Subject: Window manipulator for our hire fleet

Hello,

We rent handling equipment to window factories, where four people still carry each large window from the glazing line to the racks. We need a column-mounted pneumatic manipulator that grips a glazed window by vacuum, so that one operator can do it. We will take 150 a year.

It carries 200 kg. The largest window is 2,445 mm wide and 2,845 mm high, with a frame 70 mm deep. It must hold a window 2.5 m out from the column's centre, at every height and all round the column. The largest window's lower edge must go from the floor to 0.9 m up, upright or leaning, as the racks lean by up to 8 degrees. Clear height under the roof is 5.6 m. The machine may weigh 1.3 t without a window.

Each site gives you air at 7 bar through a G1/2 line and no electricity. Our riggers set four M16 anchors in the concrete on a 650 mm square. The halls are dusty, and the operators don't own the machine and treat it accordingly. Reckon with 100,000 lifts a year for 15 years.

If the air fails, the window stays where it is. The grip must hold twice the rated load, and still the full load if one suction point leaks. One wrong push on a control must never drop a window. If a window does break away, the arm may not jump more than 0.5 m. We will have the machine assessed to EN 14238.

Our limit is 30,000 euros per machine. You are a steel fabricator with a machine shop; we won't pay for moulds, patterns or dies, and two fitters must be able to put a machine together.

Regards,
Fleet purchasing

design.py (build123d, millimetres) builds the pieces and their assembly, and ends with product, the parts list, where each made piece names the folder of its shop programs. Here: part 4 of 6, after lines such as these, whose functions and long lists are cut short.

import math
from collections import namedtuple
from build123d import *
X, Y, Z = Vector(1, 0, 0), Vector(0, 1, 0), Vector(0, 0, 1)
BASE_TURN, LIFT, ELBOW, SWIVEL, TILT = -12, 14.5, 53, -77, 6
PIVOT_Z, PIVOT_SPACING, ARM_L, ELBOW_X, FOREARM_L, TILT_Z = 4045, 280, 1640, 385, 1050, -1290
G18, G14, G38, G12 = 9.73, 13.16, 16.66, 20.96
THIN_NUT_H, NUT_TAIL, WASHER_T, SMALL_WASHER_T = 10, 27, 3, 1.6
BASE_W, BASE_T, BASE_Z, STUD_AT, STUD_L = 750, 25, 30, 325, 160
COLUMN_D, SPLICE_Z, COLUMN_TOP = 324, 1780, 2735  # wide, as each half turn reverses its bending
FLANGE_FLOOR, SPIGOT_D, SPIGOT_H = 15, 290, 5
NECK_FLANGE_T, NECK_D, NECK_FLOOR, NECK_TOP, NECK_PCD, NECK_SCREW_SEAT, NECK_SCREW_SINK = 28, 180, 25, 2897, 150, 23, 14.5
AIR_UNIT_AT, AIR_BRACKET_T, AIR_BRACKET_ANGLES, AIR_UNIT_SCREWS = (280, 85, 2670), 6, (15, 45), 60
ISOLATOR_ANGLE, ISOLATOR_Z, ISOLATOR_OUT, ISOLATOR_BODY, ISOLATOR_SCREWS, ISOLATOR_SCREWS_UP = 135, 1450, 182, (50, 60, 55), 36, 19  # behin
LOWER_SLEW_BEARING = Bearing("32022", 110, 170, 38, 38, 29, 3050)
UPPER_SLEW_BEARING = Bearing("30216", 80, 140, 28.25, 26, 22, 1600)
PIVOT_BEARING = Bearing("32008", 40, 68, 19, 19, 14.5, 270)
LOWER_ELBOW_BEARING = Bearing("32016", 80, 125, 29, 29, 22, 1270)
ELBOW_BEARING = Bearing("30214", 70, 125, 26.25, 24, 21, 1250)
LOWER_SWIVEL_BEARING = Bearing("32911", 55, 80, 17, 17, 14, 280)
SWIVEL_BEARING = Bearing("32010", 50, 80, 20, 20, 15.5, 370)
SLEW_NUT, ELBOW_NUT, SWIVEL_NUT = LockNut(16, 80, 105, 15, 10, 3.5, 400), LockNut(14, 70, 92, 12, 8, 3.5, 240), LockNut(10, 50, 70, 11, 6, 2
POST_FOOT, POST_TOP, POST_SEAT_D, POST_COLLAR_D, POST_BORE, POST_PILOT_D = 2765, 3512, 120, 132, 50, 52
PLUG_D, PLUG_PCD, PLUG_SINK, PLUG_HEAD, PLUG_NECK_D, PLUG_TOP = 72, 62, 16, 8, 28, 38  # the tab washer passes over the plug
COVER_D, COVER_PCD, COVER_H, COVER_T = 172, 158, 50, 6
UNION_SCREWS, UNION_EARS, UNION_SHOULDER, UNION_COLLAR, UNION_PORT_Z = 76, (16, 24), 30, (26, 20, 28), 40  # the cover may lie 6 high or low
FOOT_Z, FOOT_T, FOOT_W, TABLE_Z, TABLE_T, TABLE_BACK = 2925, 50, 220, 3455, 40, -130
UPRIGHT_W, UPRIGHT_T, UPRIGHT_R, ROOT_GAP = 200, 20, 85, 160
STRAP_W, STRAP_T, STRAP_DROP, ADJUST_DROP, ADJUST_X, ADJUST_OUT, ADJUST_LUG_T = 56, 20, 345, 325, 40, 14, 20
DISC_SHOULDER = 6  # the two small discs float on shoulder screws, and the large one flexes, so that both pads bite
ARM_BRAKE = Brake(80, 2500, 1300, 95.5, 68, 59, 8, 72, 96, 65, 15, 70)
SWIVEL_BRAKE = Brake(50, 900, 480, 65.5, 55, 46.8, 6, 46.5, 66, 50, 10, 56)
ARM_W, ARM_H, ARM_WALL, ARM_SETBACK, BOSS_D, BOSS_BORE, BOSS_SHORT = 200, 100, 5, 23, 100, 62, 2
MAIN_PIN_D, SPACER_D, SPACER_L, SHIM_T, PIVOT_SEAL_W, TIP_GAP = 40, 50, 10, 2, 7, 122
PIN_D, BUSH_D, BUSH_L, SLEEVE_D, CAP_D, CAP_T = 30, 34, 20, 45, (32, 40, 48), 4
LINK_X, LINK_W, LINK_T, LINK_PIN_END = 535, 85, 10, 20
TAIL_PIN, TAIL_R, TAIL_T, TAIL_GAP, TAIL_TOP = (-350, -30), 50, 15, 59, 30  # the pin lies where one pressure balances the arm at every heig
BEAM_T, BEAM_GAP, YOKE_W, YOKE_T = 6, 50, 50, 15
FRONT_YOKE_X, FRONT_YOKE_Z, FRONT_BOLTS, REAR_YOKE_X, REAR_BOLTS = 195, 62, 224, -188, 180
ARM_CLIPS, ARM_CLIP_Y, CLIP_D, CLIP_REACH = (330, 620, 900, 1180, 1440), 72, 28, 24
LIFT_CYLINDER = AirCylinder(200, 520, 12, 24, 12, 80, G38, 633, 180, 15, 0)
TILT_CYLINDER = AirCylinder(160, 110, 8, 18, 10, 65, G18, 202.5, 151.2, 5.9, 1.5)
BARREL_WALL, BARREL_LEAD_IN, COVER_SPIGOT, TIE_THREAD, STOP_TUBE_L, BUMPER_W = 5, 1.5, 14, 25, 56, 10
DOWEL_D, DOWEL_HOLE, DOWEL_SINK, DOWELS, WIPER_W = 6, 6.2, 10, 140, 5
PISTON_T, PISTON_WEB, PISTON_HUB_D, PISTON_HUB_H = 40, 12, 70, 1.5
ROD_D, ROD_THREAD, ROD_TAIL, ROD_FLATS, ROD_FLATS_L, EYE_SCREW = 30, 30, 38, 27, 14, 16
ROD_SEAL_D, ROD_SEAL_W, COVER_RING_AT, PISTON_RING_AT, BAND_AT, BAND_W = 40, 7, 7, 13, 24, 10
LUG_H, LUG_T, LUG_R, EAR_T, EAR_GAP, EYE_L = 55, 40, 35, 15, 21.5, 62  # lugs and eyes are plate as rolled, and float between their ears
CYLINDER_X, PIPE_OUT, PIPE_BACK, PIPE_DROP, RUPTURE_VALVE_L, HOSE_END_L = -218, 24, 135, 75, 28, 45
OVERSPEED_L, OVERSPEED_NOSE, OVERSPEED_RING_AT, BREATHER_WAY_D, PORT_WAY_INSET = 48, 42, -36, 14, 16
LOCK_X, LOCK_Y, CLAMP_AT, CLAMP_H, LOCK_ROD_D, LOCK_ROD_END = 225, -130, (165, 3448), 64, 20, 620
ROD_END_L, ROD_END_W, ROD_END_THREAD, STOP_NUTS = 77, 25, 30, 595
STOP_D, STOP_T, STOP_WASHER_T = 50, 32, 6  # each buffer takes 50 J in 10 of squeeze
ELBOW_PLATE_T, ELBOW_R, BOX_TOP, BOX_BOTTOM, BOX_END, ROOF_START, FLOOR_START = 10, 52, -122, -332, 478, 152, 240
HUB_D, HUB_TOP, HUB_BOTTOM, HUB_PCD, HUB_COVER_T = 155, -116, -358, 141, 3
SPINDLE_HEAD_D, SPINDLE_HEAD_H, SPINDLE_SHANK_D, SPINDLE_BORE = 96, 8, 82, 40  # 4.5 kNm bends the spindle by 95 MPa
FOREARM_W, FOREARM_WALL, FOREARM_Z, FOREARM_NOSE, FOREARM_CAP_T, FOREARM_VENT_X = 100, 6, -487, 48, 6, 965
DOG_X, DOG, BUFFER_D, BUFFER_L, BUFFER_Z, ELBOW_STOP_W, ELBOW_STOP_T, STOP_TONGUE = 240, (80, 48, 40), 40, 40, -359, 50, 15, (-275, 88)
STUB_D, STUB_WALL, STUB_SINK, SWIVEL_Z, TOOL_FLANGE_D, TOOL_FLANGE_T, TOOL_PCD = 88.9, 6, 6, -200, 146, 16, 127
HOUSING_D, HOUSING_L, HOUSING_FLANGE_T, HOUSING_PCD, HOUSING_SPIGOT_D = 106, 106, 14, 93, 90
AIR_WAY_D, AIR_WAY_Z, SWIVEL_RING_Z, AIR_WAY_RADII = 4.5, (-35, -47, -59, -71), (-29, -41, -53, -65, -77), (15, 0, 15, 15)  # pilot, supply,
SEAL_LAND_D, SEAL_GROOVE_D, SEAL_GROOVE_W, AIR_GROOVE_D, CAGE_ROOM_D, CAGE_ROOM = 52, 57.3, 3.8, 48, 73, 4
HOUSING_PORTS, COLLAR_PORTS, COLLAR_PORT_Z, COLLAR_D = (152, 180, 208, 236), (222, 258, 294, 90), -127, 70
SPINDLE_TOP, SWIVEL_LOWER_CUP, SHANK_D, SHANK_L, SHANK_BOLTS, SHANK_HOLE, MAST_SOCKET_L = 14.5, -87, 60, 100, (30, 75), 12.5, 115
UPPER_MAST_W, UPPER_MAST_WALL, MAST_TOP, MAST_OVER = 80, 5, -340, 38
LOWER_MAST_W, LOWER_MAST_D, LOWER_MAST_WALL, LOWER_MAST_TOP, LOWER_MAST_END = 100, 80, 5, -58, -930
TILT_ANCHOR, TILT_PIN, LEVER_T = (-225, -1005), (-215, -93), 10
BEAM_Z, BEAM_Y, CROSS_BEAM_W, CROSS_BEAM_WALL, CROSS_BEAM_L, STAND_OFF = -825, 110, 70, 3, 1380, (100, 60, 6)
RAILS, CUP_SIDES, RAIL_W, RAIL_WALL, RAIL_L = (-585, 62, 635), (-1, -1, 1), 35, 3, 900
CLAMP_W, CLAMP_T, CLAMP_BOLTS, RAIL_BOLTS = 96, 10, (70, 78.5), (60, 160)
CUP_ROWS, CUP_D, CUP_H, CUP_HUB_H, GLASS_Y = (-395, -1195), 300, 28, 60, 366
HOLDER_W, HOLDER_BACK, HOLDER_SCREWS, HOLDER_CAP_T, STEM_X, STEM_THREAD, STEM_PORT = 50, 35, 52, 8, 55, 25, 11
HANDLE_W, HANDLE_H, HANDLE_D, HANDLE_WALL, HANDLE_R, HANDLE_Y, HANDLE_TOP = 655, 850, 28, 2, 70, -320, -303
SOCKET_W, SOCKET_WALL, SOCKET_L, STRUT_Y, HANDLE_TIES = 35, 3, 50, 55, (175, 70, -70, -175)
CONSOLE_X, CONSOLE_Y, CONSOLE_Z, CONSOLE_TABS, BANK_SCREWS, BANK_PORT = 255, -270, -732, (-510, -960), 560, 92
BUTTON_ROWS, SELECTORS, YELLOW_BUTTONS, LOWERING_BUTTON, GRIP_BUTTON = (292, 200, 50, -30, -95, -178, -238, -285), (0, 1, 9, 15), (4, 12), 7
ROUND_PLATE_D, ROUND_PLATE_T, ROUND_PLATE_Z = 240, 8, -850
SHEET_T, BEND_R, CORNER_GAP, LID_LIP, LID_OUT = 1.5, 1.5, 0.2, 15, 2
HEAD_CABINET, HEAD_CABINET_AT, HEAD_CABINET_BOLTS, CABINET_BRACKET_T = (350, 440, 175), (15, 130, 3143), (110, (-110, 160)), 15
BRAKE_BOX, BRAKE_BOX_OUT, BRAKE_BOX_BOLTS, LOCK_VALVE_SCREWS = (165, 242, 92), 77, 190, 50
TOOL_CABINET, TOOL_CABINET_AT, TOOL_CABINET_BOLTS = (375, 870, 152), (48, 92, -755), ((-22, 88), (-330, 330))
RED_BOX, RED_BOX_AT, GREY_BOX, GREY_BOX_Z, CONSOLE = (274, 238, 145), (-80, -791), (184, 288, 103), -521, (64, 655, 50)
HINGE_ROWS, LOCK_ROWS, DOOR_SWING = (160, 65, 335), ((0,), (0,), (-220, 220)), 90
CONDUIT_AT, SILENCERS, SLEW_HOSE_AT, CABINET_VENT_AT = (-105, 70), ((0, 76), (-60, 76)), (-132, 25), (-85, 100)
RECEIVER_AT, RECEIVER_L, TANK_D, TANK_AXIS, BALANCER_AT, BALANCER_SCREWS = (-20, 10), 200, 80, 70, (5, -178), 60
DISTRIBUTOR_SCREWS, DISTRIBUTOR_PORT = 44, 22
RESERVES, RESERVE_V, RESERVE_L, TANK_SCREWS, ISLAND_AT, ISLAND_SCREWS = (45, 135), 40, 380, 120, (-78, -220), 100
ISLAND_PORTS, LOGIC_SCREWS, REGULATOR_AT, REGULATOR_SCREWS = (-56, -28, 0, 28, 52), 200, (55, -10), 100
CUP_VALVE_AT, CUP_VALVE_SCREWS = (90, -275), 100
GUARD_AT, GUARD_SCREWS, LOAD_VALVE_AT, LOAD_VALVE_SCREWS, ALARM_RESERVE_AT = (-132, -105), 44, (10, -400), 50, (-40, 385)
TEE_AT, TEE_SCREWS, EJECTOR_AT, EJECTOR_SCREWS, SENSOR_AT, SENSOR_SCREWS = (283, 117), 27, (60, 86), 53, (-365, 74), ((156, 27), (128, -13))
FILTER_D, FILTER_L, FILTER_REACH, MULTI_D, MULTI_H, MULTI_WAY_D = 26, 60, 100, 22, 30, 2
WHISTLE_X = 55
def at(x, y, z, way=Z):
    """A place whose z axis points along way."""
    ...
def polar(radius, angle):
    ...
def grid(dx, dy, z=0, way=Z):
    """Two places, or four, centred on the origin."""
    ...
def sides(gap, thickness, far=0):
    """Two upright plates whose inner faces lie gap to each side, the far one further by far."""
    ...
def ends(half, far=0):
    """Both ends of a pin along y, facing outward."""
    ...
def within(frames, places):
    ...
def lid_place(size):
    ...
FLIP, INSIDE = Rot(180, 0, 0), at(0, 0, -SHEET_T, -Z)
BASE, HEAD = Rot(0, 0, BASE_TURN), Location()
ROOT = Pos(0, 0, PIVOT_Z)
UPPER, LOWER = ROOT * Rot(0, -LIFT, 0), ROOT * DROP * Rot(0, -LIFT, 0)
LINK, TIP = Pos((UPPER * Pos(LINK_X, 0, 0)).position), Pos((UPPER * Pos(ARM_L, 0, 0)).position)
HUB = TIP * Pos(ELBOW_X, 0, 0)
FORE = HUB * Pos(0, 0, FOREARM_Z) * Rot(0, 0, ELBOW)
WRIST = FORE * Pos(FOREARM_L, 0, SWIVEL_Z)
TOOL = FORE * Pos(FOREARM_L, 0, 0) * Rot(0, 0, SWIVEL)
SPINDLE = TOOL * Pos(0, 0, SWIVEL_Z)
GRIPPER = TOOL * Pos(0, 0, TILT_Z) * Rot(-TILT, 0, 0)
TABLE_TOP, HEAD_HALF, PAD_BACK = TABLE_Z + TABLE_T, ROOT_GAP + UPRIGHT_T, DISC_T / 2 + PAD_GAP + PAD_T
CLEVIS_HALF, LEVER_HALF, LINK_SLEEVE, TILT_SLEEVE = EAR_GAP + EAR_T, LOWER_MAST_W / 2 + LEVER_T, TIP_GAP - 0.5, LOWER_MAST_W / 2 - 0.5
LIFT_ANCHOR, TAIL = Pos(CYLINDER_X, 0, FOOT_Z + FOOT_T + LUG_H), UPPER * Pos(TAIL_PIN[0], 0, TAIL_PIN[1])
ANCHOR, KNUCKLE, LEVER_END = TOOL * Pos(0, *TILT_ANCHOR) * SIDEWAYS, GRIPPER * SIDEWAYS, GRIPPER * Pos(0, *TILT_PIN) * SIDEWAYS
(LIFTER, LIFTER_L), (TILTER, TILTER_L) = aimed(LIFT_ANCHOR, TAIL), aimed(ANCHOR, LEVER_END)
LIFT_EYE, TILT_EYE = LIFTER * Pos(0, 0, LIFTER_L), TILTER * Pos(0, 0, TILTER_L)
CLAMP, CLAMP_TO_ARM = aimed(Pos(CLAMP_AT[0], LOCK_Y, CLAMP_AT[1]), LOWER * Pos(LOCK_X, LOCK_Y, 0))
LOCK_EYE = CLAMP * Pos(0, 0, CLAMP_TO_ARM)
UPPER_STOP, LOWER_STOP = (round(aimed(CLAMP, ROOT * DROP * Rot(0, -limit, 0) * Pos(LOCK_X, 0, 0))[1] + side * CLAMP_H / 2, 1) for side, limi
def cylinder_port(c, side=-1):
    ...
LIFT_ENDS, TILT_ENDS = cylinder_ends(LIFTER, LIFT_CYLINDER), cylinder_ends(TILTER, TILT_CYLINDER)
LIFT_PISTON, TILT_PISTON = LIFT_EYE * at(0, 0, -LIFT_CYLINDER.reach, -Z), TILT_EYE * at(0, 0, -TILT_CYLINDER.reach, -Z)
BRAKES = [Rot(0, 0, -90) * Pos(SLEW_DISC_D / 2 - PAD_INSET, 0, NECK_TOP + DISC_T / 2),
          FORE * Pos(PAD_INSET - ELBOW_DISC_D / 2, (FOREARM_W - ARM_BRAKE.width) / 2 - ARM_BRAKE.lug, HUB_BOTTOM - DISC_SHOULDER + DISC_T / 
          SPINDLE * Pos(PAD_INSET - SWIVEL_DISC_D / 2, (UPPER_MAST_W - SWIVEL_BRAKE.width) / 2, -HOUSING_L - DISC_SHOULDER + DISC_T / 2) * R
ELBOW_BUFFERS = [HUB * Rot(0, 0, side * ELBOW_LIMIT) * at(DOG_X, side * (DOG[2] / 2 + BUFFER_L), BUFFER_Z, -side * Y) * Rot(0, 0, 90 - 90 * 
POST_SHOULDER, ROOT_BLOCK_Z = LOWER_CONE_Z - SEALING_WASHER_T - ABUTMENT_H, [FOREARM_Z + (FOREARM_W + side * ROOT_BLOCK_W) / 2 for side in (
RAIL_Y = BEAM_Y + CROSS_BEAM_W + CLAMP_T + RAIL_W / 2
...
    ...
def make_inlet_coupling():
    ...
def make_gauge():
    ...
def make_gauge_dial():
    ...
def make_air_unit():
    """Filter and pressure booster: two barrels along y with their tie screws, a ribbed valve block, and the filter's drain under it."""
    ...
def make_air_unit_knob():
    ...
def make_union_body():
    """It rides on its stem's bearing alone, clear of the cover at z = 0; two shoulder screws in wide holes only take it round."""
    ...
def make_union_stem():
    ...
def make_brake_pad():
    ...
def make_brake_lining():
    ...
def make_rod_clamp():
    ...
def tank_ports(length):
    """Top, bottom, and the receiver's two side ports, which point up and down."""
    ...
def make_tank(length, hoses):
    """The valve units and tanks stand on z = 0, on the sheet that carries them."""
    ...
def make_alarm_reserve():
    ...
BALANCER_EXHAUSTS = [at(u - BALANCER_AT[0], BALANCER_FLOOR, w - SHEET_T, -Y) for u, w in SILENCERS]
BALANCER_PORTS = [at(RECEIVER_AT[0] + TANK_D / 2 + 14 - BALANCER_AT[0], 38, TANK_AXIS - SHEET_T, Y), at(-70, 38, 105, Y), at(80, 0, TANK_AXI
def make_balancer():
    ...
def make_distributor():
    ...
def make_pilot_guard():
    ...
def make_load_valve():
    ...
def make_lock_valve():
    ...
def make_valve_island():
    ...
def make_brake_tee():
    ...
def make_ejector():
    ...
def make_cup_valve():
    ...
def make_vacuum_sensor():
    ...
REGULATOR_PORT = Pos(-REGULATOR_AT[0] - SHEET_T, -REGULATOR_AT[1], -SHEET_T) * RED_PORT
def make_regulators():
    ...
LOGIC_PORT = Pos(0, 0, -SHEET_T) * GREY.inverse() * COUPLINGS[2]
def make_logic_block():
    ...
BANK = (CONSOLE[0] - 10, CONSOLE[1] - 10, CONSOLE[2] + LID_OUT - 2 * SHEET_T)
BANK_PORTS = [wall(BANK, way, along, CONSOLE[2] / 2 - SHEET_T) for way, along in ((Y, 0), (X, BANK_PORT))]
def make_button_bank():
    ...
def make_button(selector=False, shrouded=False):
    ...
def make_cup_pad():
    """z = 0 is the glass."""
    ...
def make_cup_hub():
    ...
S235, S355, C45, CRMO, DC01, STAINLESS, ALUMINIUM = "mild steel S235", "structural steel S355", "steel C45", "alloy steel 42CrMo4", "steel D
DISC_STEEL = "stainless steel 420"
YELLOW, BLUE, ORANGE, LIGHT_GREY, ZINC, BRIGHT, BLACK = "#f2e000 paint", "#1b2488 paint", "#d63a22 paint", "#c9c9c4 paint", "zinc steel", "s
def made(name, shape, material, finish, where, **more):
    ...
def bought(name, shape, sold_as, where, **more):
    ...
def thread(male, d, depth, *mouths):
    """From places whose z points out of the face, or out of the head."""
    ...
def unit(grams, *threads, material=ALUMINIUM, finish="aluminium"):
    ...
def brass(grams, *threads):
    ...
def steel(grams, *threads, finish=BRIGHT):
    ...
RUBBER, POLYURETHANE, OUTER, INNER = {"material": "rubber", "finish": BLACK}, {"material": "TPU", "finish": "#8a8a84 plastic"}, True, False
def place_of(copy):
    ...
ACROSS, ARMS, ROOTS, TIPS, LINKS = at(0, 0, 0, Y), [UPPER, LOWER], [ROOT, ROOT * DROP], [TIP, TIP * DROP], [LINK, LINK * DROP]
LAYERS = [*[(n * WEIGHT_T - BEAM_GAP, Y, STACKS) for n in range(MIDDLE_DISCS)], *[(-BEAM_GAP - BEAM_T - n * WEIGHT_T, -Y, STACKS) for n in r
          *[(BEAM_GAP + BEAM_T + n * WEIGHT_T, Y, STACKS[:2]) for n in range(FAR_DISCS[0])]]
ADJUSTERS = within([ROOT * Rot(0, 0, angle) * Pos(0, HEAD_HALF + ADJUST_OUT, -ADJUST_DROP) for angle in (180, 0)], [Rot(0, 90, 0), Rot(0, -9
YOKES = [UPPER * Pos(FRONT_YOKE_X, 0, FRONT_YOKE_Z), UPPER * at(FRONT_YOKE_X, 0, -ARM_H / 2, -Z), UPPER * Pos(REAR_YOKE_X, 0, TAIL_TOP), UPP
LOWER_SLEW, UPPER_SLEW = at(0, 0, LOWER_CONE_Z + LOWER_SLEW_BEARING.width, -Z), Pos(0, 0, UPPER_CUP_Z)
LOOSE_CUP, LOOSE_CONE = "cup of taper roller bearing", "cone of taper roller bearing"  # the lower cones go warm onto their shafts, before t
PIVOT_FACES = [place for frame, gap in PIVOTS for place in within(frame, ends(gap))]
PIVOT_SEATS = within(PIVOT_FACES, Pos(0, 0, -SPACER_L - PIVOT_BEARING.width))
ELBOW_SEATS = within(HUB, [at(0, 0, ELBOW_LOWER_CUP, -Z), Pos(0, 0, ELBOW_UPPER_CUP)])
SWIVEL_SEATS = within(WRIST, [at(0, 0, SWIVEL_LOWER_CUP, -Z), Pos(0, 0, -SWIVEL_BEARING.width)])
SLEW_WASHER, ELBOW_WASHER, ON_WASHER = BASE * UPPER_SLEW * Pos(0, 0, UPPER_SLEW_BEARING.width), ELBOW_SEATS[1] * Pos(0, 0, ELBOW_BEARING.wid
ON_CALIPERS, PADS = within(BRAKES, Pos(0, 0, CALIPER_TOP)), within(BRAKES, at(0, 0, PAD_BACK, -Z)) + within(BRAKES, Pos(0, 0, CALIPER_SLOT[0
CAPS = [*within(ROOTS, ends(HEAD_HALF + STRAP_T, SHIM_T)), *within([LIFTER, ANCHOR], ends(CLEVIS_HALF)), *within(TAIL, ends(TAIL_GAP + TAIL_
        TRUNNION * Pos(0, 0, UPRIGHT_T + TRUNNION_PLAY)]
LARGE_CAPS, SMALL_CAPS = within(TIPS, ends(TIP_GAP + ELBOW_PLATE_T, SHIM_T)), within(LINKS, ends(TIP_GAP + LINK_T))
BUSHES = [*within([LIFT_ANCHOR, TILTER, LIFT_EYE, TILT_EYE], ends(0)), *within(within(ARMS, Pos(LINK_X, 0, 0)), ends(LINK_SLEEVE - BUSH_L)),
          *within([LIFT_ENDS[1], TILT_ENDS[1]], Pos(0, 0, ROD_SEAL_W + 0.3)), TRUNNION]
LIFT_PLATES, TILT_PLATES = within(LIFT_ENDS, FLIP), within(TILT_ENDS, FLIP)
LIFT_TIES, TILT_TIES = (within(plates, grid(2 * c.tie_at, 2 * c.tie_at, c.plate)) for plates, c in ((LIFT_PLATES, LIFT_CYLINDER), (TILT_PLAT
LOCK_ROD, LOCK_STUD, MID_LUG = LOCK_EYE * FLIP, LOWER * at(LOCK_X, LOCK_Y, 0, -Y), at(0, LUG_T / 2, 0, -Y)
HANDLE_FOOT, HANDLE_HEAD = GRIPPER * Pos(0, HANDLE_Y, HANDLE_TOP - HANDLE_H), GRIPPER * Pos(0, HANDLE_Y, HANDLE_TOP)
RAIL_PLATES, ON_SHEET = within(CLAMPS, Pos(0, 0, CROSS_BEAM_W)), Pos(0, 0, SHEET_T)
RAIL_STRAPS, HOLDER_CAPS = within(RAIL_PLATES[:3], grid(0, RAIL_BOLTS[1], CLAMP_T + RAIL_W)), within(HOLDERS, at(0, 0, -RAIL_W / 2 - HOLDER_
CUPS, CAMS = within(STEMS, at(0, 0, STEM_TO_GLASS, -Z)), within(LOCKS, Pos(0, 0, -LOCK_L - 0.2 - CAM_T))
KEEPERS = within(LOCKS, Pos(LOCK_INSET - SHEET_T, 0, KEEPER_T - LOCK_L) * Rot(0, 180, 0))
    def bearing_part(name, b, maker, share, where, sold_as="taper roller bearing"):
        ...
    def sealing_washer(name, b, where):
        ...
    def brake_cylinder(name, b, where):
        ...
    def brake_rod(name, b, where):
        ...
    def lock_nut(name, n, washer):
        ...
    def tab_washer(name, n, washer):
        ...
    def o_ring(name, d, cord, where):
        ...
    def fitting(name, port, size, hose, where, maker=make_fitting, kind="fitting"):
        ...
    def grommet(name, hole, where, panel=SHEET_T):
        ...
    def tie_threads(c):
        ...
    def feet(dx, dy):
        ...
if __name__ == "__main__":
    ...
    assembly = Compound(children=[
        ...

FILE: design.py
        *made("Column tube", make_column_tube(), S355, BLUE, BASE * Pos(0, 0, BASE_Z + BASE_T)),  # Column tube
        *made("Isolator bracket", make_isolator_bracket(), S355, BLUE, BASE * Rot(0, 0, ISOLATOR_ANGLE - 90) * Pos(0, 0, ISOLATOR_Z + ISOLATOR_SCREWS_UP - CABINET_BRACKET_T / 2)),  # Isolator bracket
        *made("Socket flange", make_socket_flange(), S355, BLUE, [BASE * at(0, 0, z, -Z) for z in (SPLICE_Z, COLUMN_TOP)]),  # Socket flange
        *made("Spigot flange", make_spigot_flange(), S355, BLUE, BASE * Pos(0, 0, SPLICE_Z)),  # Spigot flange
        *made("Extension tube", make_extension_tube(), S355, BLUE, BASE * Pos(0, 0, SPLICE_Z + FLANGE_FLOOR)),  # Extension tube
        *made("Neck", make_neck(), S355, YELLOW, BASE * Pos(0, 0, COLUMN_TOP)),  # Neck
        *made("Post", make_post(), CRMO, BRIGHT, BASE),  # Post
        *made("Abutment ring", make_abutment_ring(), C45, BRIGHT, BASE * Pos(0, 0, POST_SHOULDER)),  # Abutment ring
        *made("Union plug", make_union_plug(), C45, BRIGHT, BASE * Pos(0, 0, POST_TOP)),  # Union plug
        *made("Slew disc", make_slew_disc(), DISC_STEEL, "stainless steel", BASE * Pos(0, 0, NECK_TOP)),  # Slew disc
        *made("Air bracket", make_air_bracket(), S355, ZINC, BASE * Pos(0, 0, COLUMN_TOP + NECK_FLANGE_T)),  # Air bracket

        *made("Foot plate", make_foot_plate(), S355, YELLOW, Pos(0, 0, FOOT_Z)),  # Foot plate
        *made("Hub tube", make_hub_tube(), S355, YELLOW, Pos(0, 0, FOOT_Z + FOOT_T)),  # Hub tube
        *made("Table", make_table(), S355, YELLOW, Pos(0, 0, TABLE_Z)),  # Table
        *made("Near upright", make_upright(True), S355, YELLOW, ROOT * sides(ROOT_GAP, UPRIGHT_T)[0]),  # Near upright
        *made("Far upright", make_upright(False), S355, YELLOW, ROOT * sides(ROOT_GAP, UPRIGHT_T)[1]),  # Far upright
        *made("Adjusting lug", make_adjusting_lug(), S355, YELLOW, within(ADJUSTERS, Pos(0, 0, ADJUST_X))),  # Adjusting lug
        *made("Cabinet bracket", make_cabinet_bracket(), S355, YELLOW, [Pos(0, 0, HEAD_CABINET_AT[2] + v - CABINET_BRACKET_T / 2) for v in HEAD_CABINET_BOLTS[1]]),  # Cabinet bracket
        *made("Levelling strap", make_levelling_strap(), S355, ZINC, within(ROOT, sides(HEAD_HALF, STRAP_T, SHIM_T))),  # Levelling strap
        *made("Slew cover", make_slew_cover(), ALUMINIUM, YELLOW, UNION * Pos(0, 0, -COVER_H)),  # Slew cover
        *made("Caliper", make_caliper(ARM_BRAKE), ALUMINIUM, "aluminium", BRAKES[:2]),  # Caliper
        *made("Swivel caliper", make_caliper(SWIVEL_BRAKE), ALUMINIUM, "aluminium", BRAKES[2]),  # Swivel caliper
        *made("Brake lug", make_brake_lug(ARM_BRAKE), S355, YELLOW, within(BRAKES[:2], sides(ARM_BRAKE.width / 2, ARM_BRAKE.lug)[1])),  # Brake lug
        *made("Swivel brake lug", make_brake_lug(SWIVEL_BRAKE), S355, ORANGE, BRAKES[2] * sides(SWIVEL_BRAKE.width / 2, SWIVEL_BRAKE.lug)[1]),  # Swivel brake lug

        *made("Lift lug", make_cylinder_lug(), S355, YELLOW, LIFT_ANCHOR * MID_LUG, folder="cylinder_lug"),  # Lift lug
        *made("Clevis ear", make_clevis_ear(), S355, YELLOW, within(LIFTER, sides(EAR_GAP, EAR_T))),  # Clevis ear
        *made("Lift rear plate", make_end_plate(LIFT_CYLINDER, False), S355, YELLOW, LIFT_PLATES[0]),  # Lift rear plate
        *made("Lift front plate", make_end_plate(LIFT_CYLINDER, True), S355, YELLOW, LIFT_PLATES[1]),  # Lift front plate
        *made("Lift rear cover", make_cylinder_cover(LIFT_CYLINDER, False), ALUMINIUM, YELLOW, LIFT_ENDS[0]),  # Lift rear cover
        *made("Lift front cover", make_cylinder_cover(LIFT_CYLINDER, True), ALUMINIUM, YELLOW, LIFT_ENDS[1]),  # Lift front cover
        *made("Lift barrel", make_barrel(LIFT_CYLINDER), S355, YELLOW, LIFT_ENDS[0] * Pos(0, 0, LIFT_CYLINDER.rim)),  # Lift barrel
        *made("Lift tie rod", make_tie_rod(LIFT_CYLINDER), C45, YELLOW, within(LIFT_TIES[:4], at(0, 0, LIFT_CYLINDER.tie + 2, -Z)), threads=tie_threads(LIFT_CYLINDER)),  # Lift tie rod
        *made("Lift piston", make_piston(LIFT_CYLINDER), ALUMINIUM, "aluminium", LIFT_PISTON),  # Lift piston
        *made("Lift piston rod", make_piston_rod(LIFT_CYLINDER), C45, "chrome", LIFT_PISTON * FLIP, threads=thread(OUTER, 20, ROD_THREAD - 4, Pos(0, 0, LIFT_CYLINDER.reach - EYE_L + ROD_THREAD))),  # Lift piston rod
        *made("Stop tube", make_stop_tube(), S235, ZINC, LIFT_PISTON * FLIP),  # Stop tube
        *made("Bypass pipe", make_bypass_pipe(), S235, YELLOW, LIFT_ENDS[0] * at(0, 0, LIFT_CYLINDER.rim / 2, X)),  # Bypass pipe
        *made("Tilt lug", make_cylinder_lug(), S355, ORANGE, TILTER * Rot(0, 180, 0) * MID_LUG, folder="cylinder_lug"),  # Tilt lug
        *made("Tilt rear plate", make_end_plate(TILT_CYLINDER, False), S355, ORANGE, TILT_PLATES[0]),  # Tilt rear plate
        *made("Tilt front plate", make_end_plate(TILT_CYLINDER, True), S355, ORANGE, TILT_PLATES[1]),  # Tilt front plate
        *made("Tilt rear cover", make_cylinder_cover(TILT_CYLINDER, False), ALUMINIUM, ORANGE, TILT_ENDS[0]),  # Tilt rear cover
        *made("Tilt front cover", make_cylinder_cover(TILT_CYLINDER, True), ALUMINIUM, ORANGE, TILT_ENDS[1]),  # Tilt front cover
        *made("Tilt barrel", make_barrel(TILT_CYLINDER), S355, ORANGE, TILT_ENDS[0] * Pos(0, 0, TILT_CYLINDER.rim)),  # Tilt barrel
        *made("Tilt tie rod", make_tie_rod(TILT_CYLINDER), C45, ZINC, within(TILT_TIES[:4], at(0, 0, TILT_CYLINDER.tie + 2, -Z)), threads=tie_threads(TILT_CYLINDER)),  # Tilt tie rod
        *made("Tilt piston", make_piston(TILT_CYLINDER), ALUMINIUM, "aluminium", TILT_PISTON),  # Tilt piston
        *made("Tilt piston rod", make_piston_rod(TILT_CYLINDER), C45, "chrome", TILT_PISTON * FLIP, threads=thread(OUTER, 20, ROD_THREAD - 4, Pos(0, 0, TILT_CYLINDER.reach - EYE_L + ROD_THREAD))),  # Tilt piston rod
        *made("Rod eye", make_rod_eye(), S355, ZINC, within([LIFT_EYE, TILT_EYE], MID_LUG), threads=thread(INNER, 20, ROD_THREAD + 4, at(0, -EYE_L, LUG_T / 2, -Y))),  # Rod eye

        *made("Root pin", make_root_pin(), CRMO, BRIGHT, within(ROOTS, ACROSS)),  # Root pin
        *made("Tip pin", make_tip_pin(), CRMO, BRIGHT, within(TIPS, ACROSS)),  # Tip pin
        *made("Link pin", make_link_pin(), CRMO, BRIGHT, within(LINKS, ACROSS)),  # Link pin
        *made("Tail pin", make_tail_pin(), CRMO, BRIGHT, TAIL * ACROSS),  # Tail pin
        *made("Clevis pin", make_clevis_pin(), CRMO, BRIGHT, within([LIFTER, ANCHOR], ACROSS)),  # Clevis pin
        *made("Tilt pin", make_tilt_pin(), CRMO, BRIGHT, within([KNUCKLE, LEVER_END], ACROSS)),  # Tilt pin
        *made("Pin cap", make_pin_cap(CAP_D[1]), S355, ZINC, CAPS),  # Pin cap
        *made("Tip cap", make_pin_cap(CAP_D[2]), S355, ZINC, LARGE_CAPS),  # Tip cap
        *made("Link cap", make_pin_cap(CAP_D[0]), S355, ZINC, SMALL_CAPS),  # Link cap
        *made("Bearing spacer", make_bearing_spacer(SPACER_L), C45, BRIGHT, within(PIVOT_FACES[::2], Pos(0, 0, -SPACER_L))),  # Bearing spacer
        *made("Root sleeve", make_bearing_sleeve(UPRIGHT_T), C45, BRIGHT, within(PIVOT_FACES[1::4], Pos(0, 0, -SPACER_L))),  # Root sleeve
        *made("Tip sleeve", make_bearing_sleeve(ELBOW_PLATE_T), C45, BRIGHT, within(PIVOT_FACES[3::4], Pos(0, 0, -SPACER_L))),  # Tip sleeve
        *made("Eye spacer", make_eye_spacer(), S235, ZINC, within([TAIL, LEVER_END], ends(EAR_GAP))),  # Eye spacer

        *made("Upper arm tube", make_arm_tube(ARM_CLIPS), S355, YELLOW, UPPER),  # Upper arm tube
        *made("Lower arm tube", make_arm_tube(), S355, YELLOW, LOWER),  # Lower arm tube
        *made("Root boss", make_arm_boss(ROOT_GAP), S355, YELLOW, within(ARMS, ACROSS)),  # Root boss
        *made("Tip boss", make_arm_boss(TIP_GAP), S355, YELLOW, within(ARMS, at(ARM_L, 0, 0, Y))),  # Tip boss
        *made("Link sleeve", make_sleeve(LINK_SLEEVE), S355, YELLOW, within(ARMS, at(LINK_X, 0, 0, Y))),  # Link sleeve
        *made("Tail cheek", make_tail_cheek(), S355, YELLOW, within(UPPER, sides(TAIL_GAP, TAIL_T))),  # Tail cheek
        *made("Link", make_link(), S355, YELLOW, within(LINK, sides(TIP_GAP, LINK_T))),  # Link
        *made("Beam plate", make_beam_plate(), S355, YELLOW, within(UPPER, sides(BEAM_GAP, BEAM_T))),  # Beam plate
        *made("Front yoke", make_yoke(FRONT_BOLTS), S355, YELLOW, YOKES[:2]),  # Front yoke
        *made("Rear yoke", make_yoke(REAR_BOLTS), S355, YELLOW, YOKES[2:]),  # Rear yoke
        *made("Counterweight", make_counterweight(), S235, ZINC, [UPPER * at(x, y, z, way) for y, way, stacks in LAYERS for x, z in stacks]),  # Counterweight
        *made("Lock stud", make_lock_stud(), S355, YELLOW, LOWER * at(LOCK_X, -ARM_W / 2, 0, -Y)),  # Lock stud
        *made("Lock rod", make_lock_rod(), C45, "chrome", LOCK_ROD),  # Lock rod
        *made("Upper stop sleeve", make_upper_stop_sleeve(), S235, ZINC, LOCK_ROD * Pos(0, 0, ROD_END_L + THIN_NUT_H)),  # Upper stop sleeve
        *made("Lower stop sleeve", make_lower_stop_sleeve(), S235, ZINC, LOCK_ROD * Pos(0, 0, LOWER_STOP + STOP_T + STOP_WASHER_T)),  # Lower stop sleeve

        *made("Elbow side", make_elbow_side(MAIN_PIN_D), S355, YELLOW, TIP * sides(TIP_GAP, ELBOW_PLATE_T)[0]),  # Elbow side
        *made("Far elbow side", make_elbow_side(SPACER_D), S355, YELLOW, TIP * sides(TIP_GAP, ELBOW_PLATE_T)[1]),  # Far elbow side
        *made("Elbow roof", make_elbow_plate(ROOF_START), S355, YELLOW, HUB * Pos(0, 0, BOX_TOP - ELBOW_PLATE_T)),  # Elbow roof
        *made("Elbow floor", make_elbow_floor(), S355, YELLOW, HUB * Pos(0, 0, BOX_BOTTOM)),  # Elbow floor
        *made("Elbow stop", make_elbow_stop(), S355, YELLOW, within(ELBOW_BUFFERS, Pos(0, 0, -ELBOW_STOP_T))),  # Elbow stop
        *made("Elbow dog", make_elbow_dog(), S355, YELLOW, FORE * at(DOG_X, DOG[2] / 2, FOREARM_W, -Y)),  # Elbow dog
        *made("Elbow hub", make_elbow_hub(), S355, YELLOW, HUB),  # Elbow hub
        *made("Elbow cover", make_elbow_cover(), S355, YELLOW, HUB * Pos(0, 0, HUB_TOP)),  # Elbow cover
        *made("Elbow disc", make_elbow_disc(), DISC_STEEL, "stainless steel", HUB * Pos(0, 0, HUB_BOTTOM - DISC_SHOULDER)),  # Elbow disc
        *made("Elbow spindle", make_elbow_spindle(), CRMO, BRIGHT, HUB * Rot(0, 0, ELBOW)),  # Elbow spindle
        *made("Elbow spacer", make_elbow_spacer(), C45, BRIGHT, HUB * Pos(0, 0, ROOT_BLOCK_Z[1])),  # Elbow spacer
        *made("Root block", make_root_block(), S355, YELLOW, HUB * Rot(0, 0, ELBOW)),  # Root block
        *made("Forearm tube", make_forearm_tube(), S355, YELLOW, FORE),  # Forearm tube
        *made("Forearm cap", make_forearm_cap(), S355, YELLOW, FORE * at(FOREARM_L + FOREARM_NOSE, 0, FOREARM_W / 2, X)),  # Forearm cap
        *made("Stub", make_stub(), S355, YELLOW, WRIST * Pos(0, 0, TOOL_FLANGE_T - STUB_SINK)),  # Stub
        *made("Tool flange", make_tool_flange(), S355, YELLOW, WRIST),  # Tool flange
        *made("Swivel housing", make_swivel_housing(), C45, ZINC, WRIST),  # Swivel housing
        *made("Swivel disc", make_swivel_disc(), DISC_STEEL, "stainless steel", WRIST * Pos(0, 0, -HOUSING_L - DISC_SHOULDER)),  # Swivel disc
        *made("Swivel spindle", make_swivel_spindle(), CRMO, "chrome", SPINDLE),  # Swivel spindle

        *made("Mast socket", make_mast_socket(), S355, ORANGE, TOOL * Pos(0, 0, MAST_TOP)),  # Mast socket
        *made("Upper mast", make_upper_mast(), S355, ORANGE, TOOL * Pos(0, 0, MAST_TOP - MAST_SOCKET_L)),  # Upper mast
        *made("Tilt sleeve", make_sleeve(TILT_SLEEVE), S355, ORANGE, KNUCKLE * ACROSS),  # Tilt sleeve
        *made("Tilt bracket", make_tilt_bracket(), S355, ORANGE, within(ANCHOR, sides(EAR_GAP, EAR_T))),  # Tilt bracket
        *made("Cabinet bar", make_cabinet_bar(), S355, ORANGE, [TOOL * at(UPPER_MAST_W / 2, 0, TOOL_CABINET_AT[2] + v, X) for v in TOOL_CABINET_BOLTS[1]]),  # Cabinet bar
        *made("Tilt lever", make_tilt_lever(), S355, ORANGE, within(KNUCKLE, sides(LOWER_MAST_W / 2, LEVER_T))),  # Tilt lever
        *made("Lower mast", make_lower_mast(), S355, ORANGE, GRIPPER),  # Lower mast
        *made("Stand off", make_stand_off(), S355, ORANGE, GRIPPER * at(0, 0, BEAM_Z, Y)),  # Stand off
        *made("Mast plate", make_mast_plate(), S355, ORANGE, GRIPPER * at(0, BEAM_Y - CLAMP_T, BEAM_Z, Y)),  # Mast plate
        *made("Round plate", make_round_plate(), S355, ORANGE, GRIPPER * at(0, -LOWER_MAST_D, ROUND_PLATE_Z, -Y)),  # Round plate
        *made("Handle half", make_handle_half(), S355, ORANGE, within(HANDLE_FOOT * at(0, 0, 0, -Y), [Rot(0, 180, 0), Pos()])),  # Handle half
        *made("Handle socket", make_handle_socket(), S355, ORANGE, within([HANDLE_FOOT, HANDLE_HEAD], at(0, 0, (SOCKET_W - HANDLE_D) / 2 - SOCKET_WALL, X))),  # Handle socket

        *made("Handle strut", make_handle_strut(), S355, ORANGE, HANDLE_FOOT * at(0, 0, 0, X)),  # Handle strut
        *made("Handle bracket", make_handle_bracket(), S355, ORANGE, HANDLE_HEAD * at(-CLAMP_T / 2, 0, 0, X)),  # Handle bracket
        *made("Console tab", make_console_tab(), S355, ORANGE, [GRIPPER * Pos(side * HANDLE_W / 2, HANDLE_Y, z) * Rot(0, 90 + 90 * side, 0) for side in (-1, 1) for z in CONSOLE_TABS]),  # Console tab
        *made("Cross beam", make_cross_beam(), STAINLESS, "stainless steel", GRIPPER * at(0, BEAM_Y + CROSS_BEAM_W / 2, BEAM_Z, X)),  # Cross beam
        *made("Clamp plate", make_clamp_plate(), S355, ORANGE, within(CLAMPS[::2], FLIP)),  # Clamp plate
        *made("Rail plate", make_rail_plate(), S355, ORANGE, RAIL_PLATES),  # Rail plate
        *made("Rail", make_rail(), STAINLESS, "stainless steel", [GRIPPER * Pos(x, RAIL_Y, sum(CUP_ROWS) / 2) for x in RAILS]),  # Rail
        *made("Rail strap", make_rail_strap(), S355, ORANGE, RAIL_STRAPS),  # Rail strap
        *made("Cup holder", make_cup_holder(), ALUMINIUM, "aluminium", HOLDERS),  # Cup holder
        *made("Holder cap", make_holder_cap(), ALUMINIUM, "aluminium", HOLDER_CAPS),  # Holder cap
        *made("Cup stem", make_cup_stem(), C45, ZINC, STEMS),  # Cup stem
        *made("Manifold", make_manifold(), ALUMINIUM, "aluminium", MANIFOLDS),  # Manifold

        *made("Head cabinet", make_head_cabinet(), DC01, YELLOW, HEAD_BOX),  # Head cabinet
        *made("Head door", make_door(HEAD_CABINET, LOCK_ROWS[0]), DC01, YELLOW, HEAD_BOX * lid_place(HEAD_CABINET)),  # Head door
        *made("Brake cabinet", make_brake_box(), DC01, YELLOW, SIDE_BOX),  # Brake cabinet
        *made("Brake door", make_door(BRAKE_BOX, LOCK_ROWS[1]), DC01, YELLOW, SIDE_BOX * lid_place(BRAKE_BOX)),  # Brake door
        *made("Tool cabinet", make_tool_cabinet(), DC01, ORANGE, TOOL_BOX),  # Tool cabinet
        *made("Tool door", make_door(TOOL_CABINET, LOCK_ROWS[2]), DC01, ORANGE, TOOL_BOX * lid_place(TOOL_CABINET)),  # Tool door
        *made("Keeper", make_keeper(), S235, YELLOW, KEEPERS[:2]),  # Keeper
        *made("Tool keeper", make_keeper(), S235, ORANGE, KEEPERS[2:], folder="keeper"),  # Tool keeper
        *made("Regulator box", make_regulator_box(), DC01, ORANGE, RED),  # Regulator box
        *made("Regulator lid", make_lid(RED_BOX), DC01, ORANGE, RED * lid_place(RED_BOX)),  # Regulator lid
        *made("Logic box", make_logic_box(), DC01, LIGHT_GREY, GREY),  # Logic box
        *made("Logic lid", make_lid(GREY_BOX), DC01, LIGHT_GREY, GREY * lid_place(GREY_BOX)),  # Logic lid
        *made("Left console", make_console(False), DC01, ORANGE, CONSOLES[0]),  # Left console
        *made("Right console", make_console(True), DC01, ORANGE, CONSOLES[1]),  # Right console
        *made("Console cover", make_console_cover(), DC01, LIGHT_GREY, within(CONSOLES, lid_place(CONSOLE))),  # Console cover

        *bearing_part("Lower slew cup", LOWER_SLEW_BEARING, make_bearing_cup, 0.35, LOWER_SLEW, LOOSE_CUP),  # Lower slew cup
        *bearing_part("Lower slew cone", LOWER_SLEW_BEARING, make_bearing_cone, 0.65, LOWER_SLEW, LOOSE_CONE),  # Lower slew cone
        *bearing_part("Upper slew cup", UPPER_SLEW_BEARING, make_bearing_cup, 0.35, UPPER_SLEW),  # Upper slew cup
        *bearing_part("Upper slew cone", UPPER_SLEW_BEARING, make_bearing_cone, 0.65, UPPER_SLEW),  # Upper slew cone
        *bearing_part("Pivot cup", PIVOT_BEARING, make_bearing_cup, 0.35, PIVOT_SEATS),  # Pivot cup
        *bearing_part("Pivot cone", PIVOT_BEARING, make_bearing_cone, 0.65, PIVOT_SEATS),  # Pivot cone
        *bearing_part("Lower elbow cup", LOWER_ELBOW_BEARING, make_bearing_cup, 0.35, ELBOW_SEATS[0], LOOSE_CUP),  # Lower elbow cup
        *bearing_part("Lower elbow cone", LOWER_ELBOW_BEARING, make_bearing_cone, 0.65, ELBOW_SEATS[0], LOOSE_CONE),  # Lower elbow cone
        *bearing_part("Elbow cup", ELBOW_BEARING, make_bearing_cup, 0.35, ELBOW_SEATS[1]),  # Elbow cup
        *bearing_part("Elbow cone", ELBOW_BEARING, make_bearing_cone, 0.65, ELBOW_SEATS[1]),  # Elbow cone
        *bearing_part("Lower swivel cup", LOWER_SWIVEL_BEARING, make_bearing_cup, 0.35, SWIVEL_SEATS[0], LOOSE_CUP),  # Lower swivel cup
        *bearing_part("Lower swivel cone", LOWER_SWIVEL_BEARING, make_bearing_cone, 0.65, SWIVEL_SEATS[0], LOOSE_CONE),  # Lower swivel cone
        *bearing_part("Swivel cup", SWIVEL_BEARING, make_bearing_cup, 0.35, SWIVEL_SEATS[1]),  # Swivel cup
        *bearing_part("Swivel cone", SWIVEL_BEARING, make_bearing_cone, 0.65, SWIVEL_SEATS[1]),  # Swivel cone
        *tab_washer("Slew washer", SLEW_NUT, SLEW_WASHER),  # Slew washer
        *tab_washer("Elbow washer", ELBOW_NUT, ELBOW_WASHER),  # Elbow washer
        *tab_washer("Swivel washer", SWIVEL_NUT, SPINDLE),  # Swivel washer
        *lock_nut("Slew nut", SLEW_NUT, SLEW_WASHER),  # Slew nut
        *lock_nut("Elbow nut", ELBOW_NUT, ELBOW_WASHER),  # Elbow nut
        *lock_nut("Swivel nut", SWIVEL_NUT, SPINDLE),  # Swivel nut
        *bought("Shim", make_tube(17, 3, SHIM_T), "shim rings DIN 988 11x17, a pack of about 2 chosen to suit", within(CAPS[1:4:2] + LARGE_CAPS[1::2], FLIP), **steel(2)),  # Shim
        *bought("Bush", make_bush(), "wrapped PTFE bush 30x34x20", BUSHES, material="sintered bronze", finish="bronze", grams=30),  # Bush
        *sealing_washer("Slew seal", LOWER_SLEW_BEARING, LOWER_SLEW),  # Slew seal
        *bought("Pivot seal", make_lip_seal(SPACER_D, PIVOT_BEARING.od, PIVOT_SEAL_W), "NBR shaft seal 50x68x7", within(PIVOT_FACES, Pos(0, 0, -BOSS_SHORT - PIVOT_SEAL_W)), **RUBBER),  # Pivot seal
        *sealing_washer("Elbow seal", LOWER_ELBOW_BEARING, ELBOW_SEATS[0]),  # Elbow seal
        *sealing_washer("Swivel seal", LOWER_SWIVEL_BEARING, SWIVEL_SEATS[0]),  # Swivel seal
        *bought("Rod seal", make_lip_seal(ROD_D, ROD_SEAL_D, ROD_SEAL_W), "NBR rod seal 30x40x7", within([LIFT_ENDS[1], TILT_ENDS[1]], at(0, 0, ROD_SEAL_W + 0.3, -Z)), **RUBBER),  # Rod seal
        *bought("Rod wiper", make_lip_seal(ROD_D, ROD_SEAL_D, WIPER_W), "NBR rod wiper 30x40x5, metal cased", [LIFT_PLATES[1] * at(0, 0, LIFT_CYLINDER.plate, -Z), TILT_PLATES[1] * at(0, 0, TILT_CYLINDER.plate, -Z)], **RUBBER),  # Rod wiper
        *bought("Dowel", make_dowel(DOWEL_D, 16), f"ISO2338 {DOWEL_D}x16", within(LIFT_PLATES + TILT_PLATES, grid(DOWELS, 0, 1 - DOWEL_SINK))),  # Dowel
        *o_ring("Lift cover ring", LIFT_CYLINDER.bore - 7, 4, within(LIFT_ENDS, Pos(0, 0, LIFT_CYLINDER.rim + COVER_RING_AT))),  # Lift cover ring
        *o_ring("Tilt cover ring", TILT_CYLINDER.bore - 7, 4, within(TILT_ENDS, Pos(0, 0, TILT_CYLINDER.rim + COVER_RING_AT))),  # Tilt cover ring
        *bought("Lift piston seal", make_piston_seal(LIFT_CYLINDER), "NBR low-friction piston lip seal 200x180x14", LIFT_PISTON * Pos(0, 0, PISTON_RING_AT + 1 - LIFT_CYLINDER.seal_w / 2), **RUBBER),  # Lift piston seal
        *o_ring("Tilt piston seal", TILT_CYLINDER.bore - 9, 5, TILT_PISTON * Pos(0, 0, PISTON_RING_AT)),  # Tilt piston seal
        *o_ring("Rod ring", 20, 2, within([LIFT_PISTON, TILT_PISTON], Pos(0, 0, 0.75))),  # Rod ring
        *o_ring("Swivel ring", SEAL_LAND_D, 3, [WRIST * Pos(0, 0, z) for z in SWIVEL_RING_Z]),  # Swivel ring
        *o_ring("Overspeed ring", BREATHER_WAY_D - 3.5, 2, OVERSPEED * Pos(0, 0, OVERSPEED_RING_AT)),  # Overspeed ring
        *bought("Lift guide band", make_guide_band(LIFT_CYLINDER), "split PTFE guide ring 200x197x10", LIFT_PISTON * Pos(0, 0, BAND_AT), material="PTFE", finish="brown plastic", flexible=True),  # Lift guide band
        *bought("Tilt guide band", make_guide_band(TILT_CYLINDER), "split PTFE guide ring 160x157x10", TILT_PISTON * Pos(0, 0, BAND_AT), material="PTFE", finish="brown plastic", flexible=True),  # Tilt guide band
        *bought("Stop ring", make_tube(STOP_D, (STOP_D - LOCK_ROD_D + 0.5) / 2, STOP_T), "polyurethane hollow spring 50x20x32, 90 Shore A", [LOCK_ROD * Pos(0, 0, z) for z in (UPPER_STOP - STOP_T, LOWER_STOP)], **POLYURETHANE),  # Stop ring
        *bought("Stop washer", make_tube(STOP_D, (STOP_D - 21) / 2, STOP_WASHER_T), "heavy washer DIN 6340 21x50x6", [LOCK_ROD * Pos(0, 0, z) for z in (UPPER_STOP - STOP_T - STOP_WASHER_T, LOWER_STOP + STOP_T)], **steel(74, finish=ZINC)),  # Stop washer
        *bought("Tilt bumper", make_tube(PISTON_HUB_D + 2 * BUMPER_W, BUMPER_W, PISTON_HUB_H + TILT_CYLINDER.cushion), "polyurethane washer 70x90x3, 90 Shore A", within(TILT_PISTON, [at(0, 0, PISTON_HUB_H, -Z), Pos(0, 0, PISTON_T - PISTON_HUB_H)]), **POLYURETHANE),  # Tilt bumper
        *bought("Buffer stud", make_buffer_stud(), "cellular polyurethane buffer 40x40 M8, 50 J", ELBOW_BUFFERS, **steel(25, thread(OUTER, 8, 14), finish=ZINC)),  # Buffer stud
        *bought("Elbow buffer", make_buffer(), "cellular polyurethane buffer 40x40 M8, 50 J", ELBOW_BUFFERS, **POLYURETHANE, grams=26),  # Elbow buffer
        *bought("Rod end", make_rod_end(), "rod end 20, female M20x1.5", LOCK_EYE, **steel(300, thread(INNER, 20, ROD_END_THREAD + 3, at(0, 0, -ROD_END_L, -Z)), finish=ZINC)),  # Rod end
        *bought("Rod end ball", make_rod_end_ball(), "rod end 20, female M20x1.5", LOCK_STUD, **steel(85)),  # Rod end ball

        *bought("Air unit", make_air_unit(), "air filter and pressure booster G1/2 with check valve, 7 bar", AIR_UNIT, **unit(4100, thread(INNER, 8, 16, *grid(0, AIR_UNIT_SCREWS, COLUMN_TOP + NECK_FLANGE_T - AIR_UNIT_AT[2])), thread(INNER, G38, 12, AIR_OUTLET), thread(INNER, G12, 14, AIR_INLET), thread(INNER, G14, 13, AIR_GAUGE), thread(INNER, 8, 12, AIR_KNOB))),  # Air unit
        *bought("Air unit knob", make_air_unit_knob(), "air filter and pressure booster G1/2 with check valve, 7 bar", AIR_UNIT * AIR_KNOB, **unit(50, thread(OUTER, 8, 10), material="PA6", finish="black plastic")),  # Air unit knob
        *bought("Inlet coupling", make_inlet_coupling(), "quick coupling G1/2 for hose 16", AIR_UNIT * AIR_INLET, **brass(260, thread(OUTER, G12, 10))),  # Inlet coupling
        *bought("Isolator", make_isolator(), "lockable 3/2 shut-off and exhaust valve G3/8", ISOLATOR, **unit(380, thread(INNER, G38, 11, *ISOLATOR_PORTS))),  # Isolator
        *bought("Isolator knob", make_isolator_knob(), "lockable 3/2 shut-off and exhaust valve G3/8", ISOLATOR * Pos(0, 0, ISOLATOR_BODY[2]), **unit(20, material="PA6", finish="red plastic")),  # Isolator knob
        *bought("Gauge", make_gauge(), "back entry gauge 52, G1/4", [AIR_UNIT * AIR_GAUGE, TOOL_BOX * SENSOR], **unit(75, thread(OUTER, G14, 10), material="ABS", finish="black plastic")),  # Gauge
        *bought("Gauge dial", make_gauge_dial(), "back entry gauge 52, G1/4", [AIR_UNIT * AIR_GAUGE, TOOL_BOX * SENSOR], **unit(4, finish="white paint")),  # Gauge dial
        *bought("Union body", make_union_body(), "rotary air union G3/8, with thread lock on its stem", UNION, **unit(260, thread(INNER, G38, 10, at(22, 0, UNION_PORT_Z, X)))),  # Union body
        *bought("Union stem", make_union_stem(), "rotary air union G3/8, with thread lock on its stem", UNION, **steel(120, thread(OUTER, G38, 10, Pos(0, 0, POST_TOP + PLUG_TOP - TABLE_TOP - COVER_H)))),  # Union stem
        *brake_cylinder("Brake cylinder", ARM_BRAKE, ON_CALIPERS[:2]),  # Brake cylinder
        *brake_cylinder("Swivel brake cylinder", SWIVEL_BRAKE, ON_CALIPERS[2]),  # Swivel brake cylinder
        *brake_rod("Brake rod", ARM_BRAKE, ON_CALIPERS[:2]),  # Brake rod
        *brake_rod("Swivel brake rod", SWIVEL_BRAKE, ON_CALIPERS[2]),  # Swivel brake rod
        *bought("Brake pad", make_brake_pad(), "brake puck 30 with bonded organic lining and stud M10", PADS, **steel(29, thread(OUTER, 10, 12), finish="blackened steel")),  # Brake pad
        *bought("Brake lining", make_brake_lining(), "brake puck 30 with bonded organic lining and stud M10", PADS, **unit(6, material="phenolic", finish="#4a4038 plastic")),  # Brake lining
        *bought("Rod clamp", make_rod_clamp(), "rod lock 20 with trunnion, 1400 N by spring, released by air", CLAMP, **steel(1100, thread(INNER, 10, 24, CLAMP.inverse() * CAPS[-1]), thread(INNER, G18, 9, at(25, 0, 0, X)), finish=ZINC)),  # Rod clamp
        *bought("Receiver", make_tank(RECEIVER_L, (12, 0, 8, 12)), "air receiver 0.75 l", HEAD_BOX * Pos(*RECEIVER_AT, SHEET_T), **unit(950, feet(0, TANK_SCREWS), thread(INNER, G14, 12, tank_ports(RECEIVER_L)[1]))),  # Receiver
        *bought("Safety valve", make_safety_valve(), "safety relief valve G1/4, 8 bar", place_of("Receiver") * tank_ports(RECEIVER_L)[1], **brass(45, thread(OUTER, G14, 9))),  # Safety valve
        *bought("Balancer", make_balancer(), "pilot-operated precision regulator, throttled to 1200 Nl/min each way, with a normally closed blocking valve and a 0.8 mm tap behind it", HEAD_BOX * Pos(*BALANCER_AT, SHEET_T), **unit(2600, feet(BALANCER_SCREWS, 0), thread(INNER, G38, 11, *BALANCER_EXHAUSTS, BALANCER_PORTS[2]))),  # Balancer
        *bought("Pilot guard", make_pilot_guard(), "3/2 pressure sequence valve, normally closed, open above 2.8 bar", HEAD_BOX * Pos(*GUARD_AT, SHEET_T), **unit(220, feet(0, GUARD_SCREWS))),  # Pilot guard
        *bought("Hose end", make_hose_end(), "crimped swivel hose end R3/8 with thread sealant, for hose 16", place_of("Balancer") * BALANCER_PORTS[2], **steel(90, thread(OUTER, G38, 9), finish=ZINC)),  # Hose end
        *bought("Silencer", make_silencer(), "silencer G3/8", [*within(place_of("Balancer"), BALANCER_EXHAUSTS), ISOLATOR * ISOLATOR_PORTS[2]], **unit(20, thread(OUTER, G38, 8), material="PA6", finish="black plastic")),  # Silencer
        *bought("Distributor", make_distributor(), "five-way air distributor with a regulator on one outlet", HEAD_BOX * Pos(*SLEW_HOSE_AT, SHEET_T), **unit(160, feet(0, DISTRIBUTOR_SCREWS), thread(INNER, G18, 9, FLIP))),  # Distributor
        *bought("Lock valve", make_lock_valve(), "quick-exhaust valve with silencer", SIDE_BOX * ON_SHEET, **unit(260, feet(0, LOCK_VALVE_SCREWS))),  # Lock valve
        *bought("Vacuum reserve", make_tank(RESERVE_L, (8, 12, 0, 0)), "vacuum reserve 1.5 l with check valve", [TOOL_BOX * Pos(u, RESERVE_V, SHEET_T) for u in RESERVES], **unit(1300, feet(0, TANK_SCREWS))),  # Vacuum reserve
        *bought("Valve island", make_valve_island(), "air-piloted valve island, 6 stations", TOOL_BOX * Pos(*ISLAND_AT, SHEET_T), **unit(2800, feet(0, ISLAND_SCREWS))),  # Valve island
        *bought("Brake tee", make_brake_tee(), "three-way air distributor", TOOL_BOX * TEE * INSIDE, **unit(130, feet(TEE_SCREWS, 0))),  # Brake tee
        *bought("Ejector", make_ejector(), "twin vacuum ejector, -0.85 bar, with air-saving shut-off", TOOL_BOX * EJECTOR * INSIDE, **unit(320, feet(EJECTOR_SCREWS, 0))),  # Ejector
        *bought("Vacuum valve", make_vacuum_sensor(), "twin pneumatic vacuum threshold valve, each side on at -0.75 bar and off at -0.15, with an alarm port for either under -0.65", TOOL_BOX * SENSOR * INSIDE, **unit(380, thread(INNER, 6, 14, *[at(x, y, 0, -Z) for x, y in SENSOR_SCREWS]), thread(INNER, G14, 12, FLIP), thread(INNER, G18, 10, at(WHISTLE_X, 0, 0, -Z)))),  # Vacuum valve
        *bought("Alarm reserve", make_alarm_reserve(), "air receiver 0.75 l with check valve", TOOL_BOX * Pos(*ALARM_RESERVE_AT, SHEET_T) * Rot(0, 0, 90), **unit(900, feet(0, TANK_SCREWS))),  # Alarm reserve
        *bought("Load valve", make_load_valve(), "3/2 pressure window valve, normally closed, open after 1 s between 2.8 and 3.6 bar", TOOL_BOX * Pos(*LOAD_VALVE_AT, SHEET_T), **unit(360, feet(LOAD_VALVE_SCREWS, 0))),  # Load valve
        *bought("Whistle", make_whistle(), "air whistle R1/8, 4 Nl/min", TOOL_BOX * SENSOR * Pos(WHISTLE_X, 0), **brass(25, thread(OUTER, G18, 9))),  # Whistle
        *bought("Cup valve", make_cup_valve(), "twin air-piloted 3/2 vacuum valve, normally open, with a tap on each circuit", TOOL_BOX * Pos(*CUP_VALVE_AT, SHEET_T), **unit(1100, feet(CUP_VALVE_SCREWS, 0))),  # Cup valve
        *bought("Regulators", make_regulators(), "twin precision regulator block", RED * Pos(*REGULATOR_AT, SHEET_T), **unit(1700, thread(INNER, MULTI_D, 10, REGULATOR_PORT))),  # Regulators
        *bought("Logic block", make_logic_block(), "pneumatic logic block, 12 elements", GREY * ON_SHEET, **unit(1900, thread(INNER, MULTI_D, 10, LOGIC_PORT))),  # Logic block
        *bought("Button bank", make_button_bank(), "bank of eight 3/2 hand valves", within(CONSOLES, ON_SHEET), **unit(1400, thread(INNER, 22, 13, *[at(0, v, 0, -Z) for v in BUTTON_ROWS]), thread(INNER, MULTI_D, 10, *BANK_PORTS), thread(INNER, 6, 14, *grid(0, BANK_SCREWS, BANK[2])))),  # Button bank
        *bought("Push button", make_button(), "push button head 22, black", [b for k, b in enumerate(BUTTONS) if k not in (*SELECTORS, *YELLOW_BUTTONS, LOWERING_BUTTON, GRIP_BUTTON)], **unit(20, thread(OUTER, 22, 11), material="PA6", finish="black plastic")),  # Push button
        *bought("Release button", make_button(), "push button head 22, yellow", [BUTTONS[k] for k in YELLOW_BUTTONS], **unit(20, thread(OUTER, 22, 11), material="PA6", finish="#e8c820 plastic")),  # Release button
        *bought("Grip button", make_button(), "push button head 22, blue", BUTTONS[GRIP_BUTTON], **unit(20, thread(OUTER, 22, 11), material="PA6", finish="#4a55b8 plastic")),  # Grip button
        *bought("Lowering button", make_button(shrouded=True), "shrouded push button head 22, black", BUTTONS[LOWERING_BUTTON], **unit(22, thread(OUTER, 22, 11), material="PA6", finish="black plastic")),  # Lowering button
        *bought("Selector", make_button(True), "selector head 22, black", [BUTTONS[k] for k in SELECTORS], **unit(25, thread(OUTER, 22, 11), material="PA6", finish="black plastic")),  # Selector
        *bought("Cup hub", make_cup_hub(), "flat vacuum cup 300, NBR, M20x1.5", CUPS, **unit(620, thread(INNER, 20, STEM_THREAD + 3, Pos(0, 0, CUP_H + CUP_HUB_H)))),  # Cup hub
        *bought("Cup pad", make_cup_pad(), "flat vacuum cup 300, NBR, M20x1.5", CUPS, **RUBBER, grams=1100),  # Cup pad
        *fitting("Main fitting", G38, "3/8", 12, MAIN_FITTINGS),  # Main fitting
        *fitting("Pilot fitting", G18, "1/8", 6, PILOT_FITTINGS),  # Pilot fitting
        *fitting("Supply fitting", G18, "1/8", 8, [SWIVEL_IN[1], SWIVEL_OUT[1]]),  # Supply fitting
        *fitting("Vacuum fitting", G14, "1/4", 12, VACUUM_FITTINGS),  # Vacuum fitting
        *bought("Multi coupling", make_multi_connector(ELEVEN_WAYS), "keyed multi-connector M22x1 for 11 tubes 3x2", COUPLINGS, **unit(45, thread(OUTER, MULTI_D, 10))),  # Multi coupling
        *fitting("Brake elbow", G18, "1/8", 6, BRAKE_ELBOWS, make_elbow_fitting, "elbow"),  # Brake elbow
        *bought("Multi elbow", make_multi_connector(THREE_WAYS, True), "keyed angled multi-connector M22x1 for 3 tubes 3x2", RED * RED_PORT * Pos(0, 0, -SHEET_T), **unit(65, thread(OUTER, MULTI_D, 10))),  # Multi elbow
        *bought("Tilt valve", make_tilt_valve(), "pilot-operated check valve with meter-out throttle R1/8, with thread sealant, for hose 8", TILT_VALVES, **brass(85, thread(OUTER, G18, 7))),  # Tilt valve
        *fitting("Isolator elbow", G38, "3/8", 12, ISOLATOR_ELBOWS, make_elbow_fitting, "elbow"),  # Isolator elbow

        *fitting("Vacuum elbow", G14, "1/4", 12, VACUUM_ELBOWS, make_elbow_fitting, "elbow"),  # Vacuum elbow
        *bought("Cup filter", make_cup_filter(), "vacuum filter elbow R1/4 with thread sealant, for hose 12", CUP_FILTERS, **unit(95, thread(OUTER, G14, 7))),  # Cup filter
        *bought("Rupture valve", make_rupture_valve(), "hose rupture valve R3/8 with thread sealant, shuts at 1300 Nl/min", RUPTURE_VALVE, **brass(70, thread(OUTER, G38, 9), thread(INNER, G38, 11, Pos(0, 0, RUPTURE_VALVE_L)))),  # Rupture valve
        *bought("Overspeed valve", make_overspeed_valve(), "3/2 excess-flow valve R3/8 with thread sealant, trips at 220 l/min, with a 3.5 bar check valve in its port for pipe 15", OVERSPEED, **brass(190, thread(OUTER, G38, 9))),  # Overspeed valve
        *bought("Pipe coupling", make_pipe_coupling(), "cutting-ring coupling R3/8 with thread sealant, for pipe 15", PIPE_COUPLING, **steel(85, thread(OUTER, G38, 9), finish=ZINC)),  # Pipe coupling
        *bought("Lift pipe", make_lift_pipe(), "crimped swept swivel hose end R3/8 with thread sealant, for hose 16", LIFT_PIPE, **steel(330, thread(OUTER, G38, 9), finish=ZINC)),  # Lift pipe
        *bought("Vent filter", make_vent_filter(), "breather filter R3/8", LIFT_ENDS[0] * cylinder_port(LIFT_CYLINDER) * PROUD, **brass(90, thread(OUTER, G38, 9))),  # Vent filter
        *bought("Air way plug", make_set_screw(12, 12), "screw plug M12 x 12 with thread sealant", [SPINDLE * Pos(*polar(radius, angle), SPINDLE_TOP) for radius, angle in zip(AIR_WAY_RADII, COLLAR_PORTS)], **brass(8, thread(OUTER, 12, 12))),  # Air way plug
        *grommet("Small grommet", 12, [SIDE_BOX * SIDE_GROMMET, *within(TOOL_BOX, TOOL_GROMMETS[12])]),  # Small grommet
        *grommet("Grommet", 20, [*within(HEAD_BOX, HEAD_GROMMETS[20]), *within(TOOL_BOX, TOOL_GROMMETS[20])]),  # Grommet
        *grommet("Large grommet", 35, [*within(HEAD_BOX, HEAD_GROMMETS[35]), *within(TOOL_BOX, TOOL_GROMMETS[35])]),  # Large grommet
        *grommet("Elbow grommet", SPINDLE_BORE + 4, HUB * Pos(0, 0, HUB_TOP + HUB_COVER_T), HUB_COVER_T),  # Elbow grommet
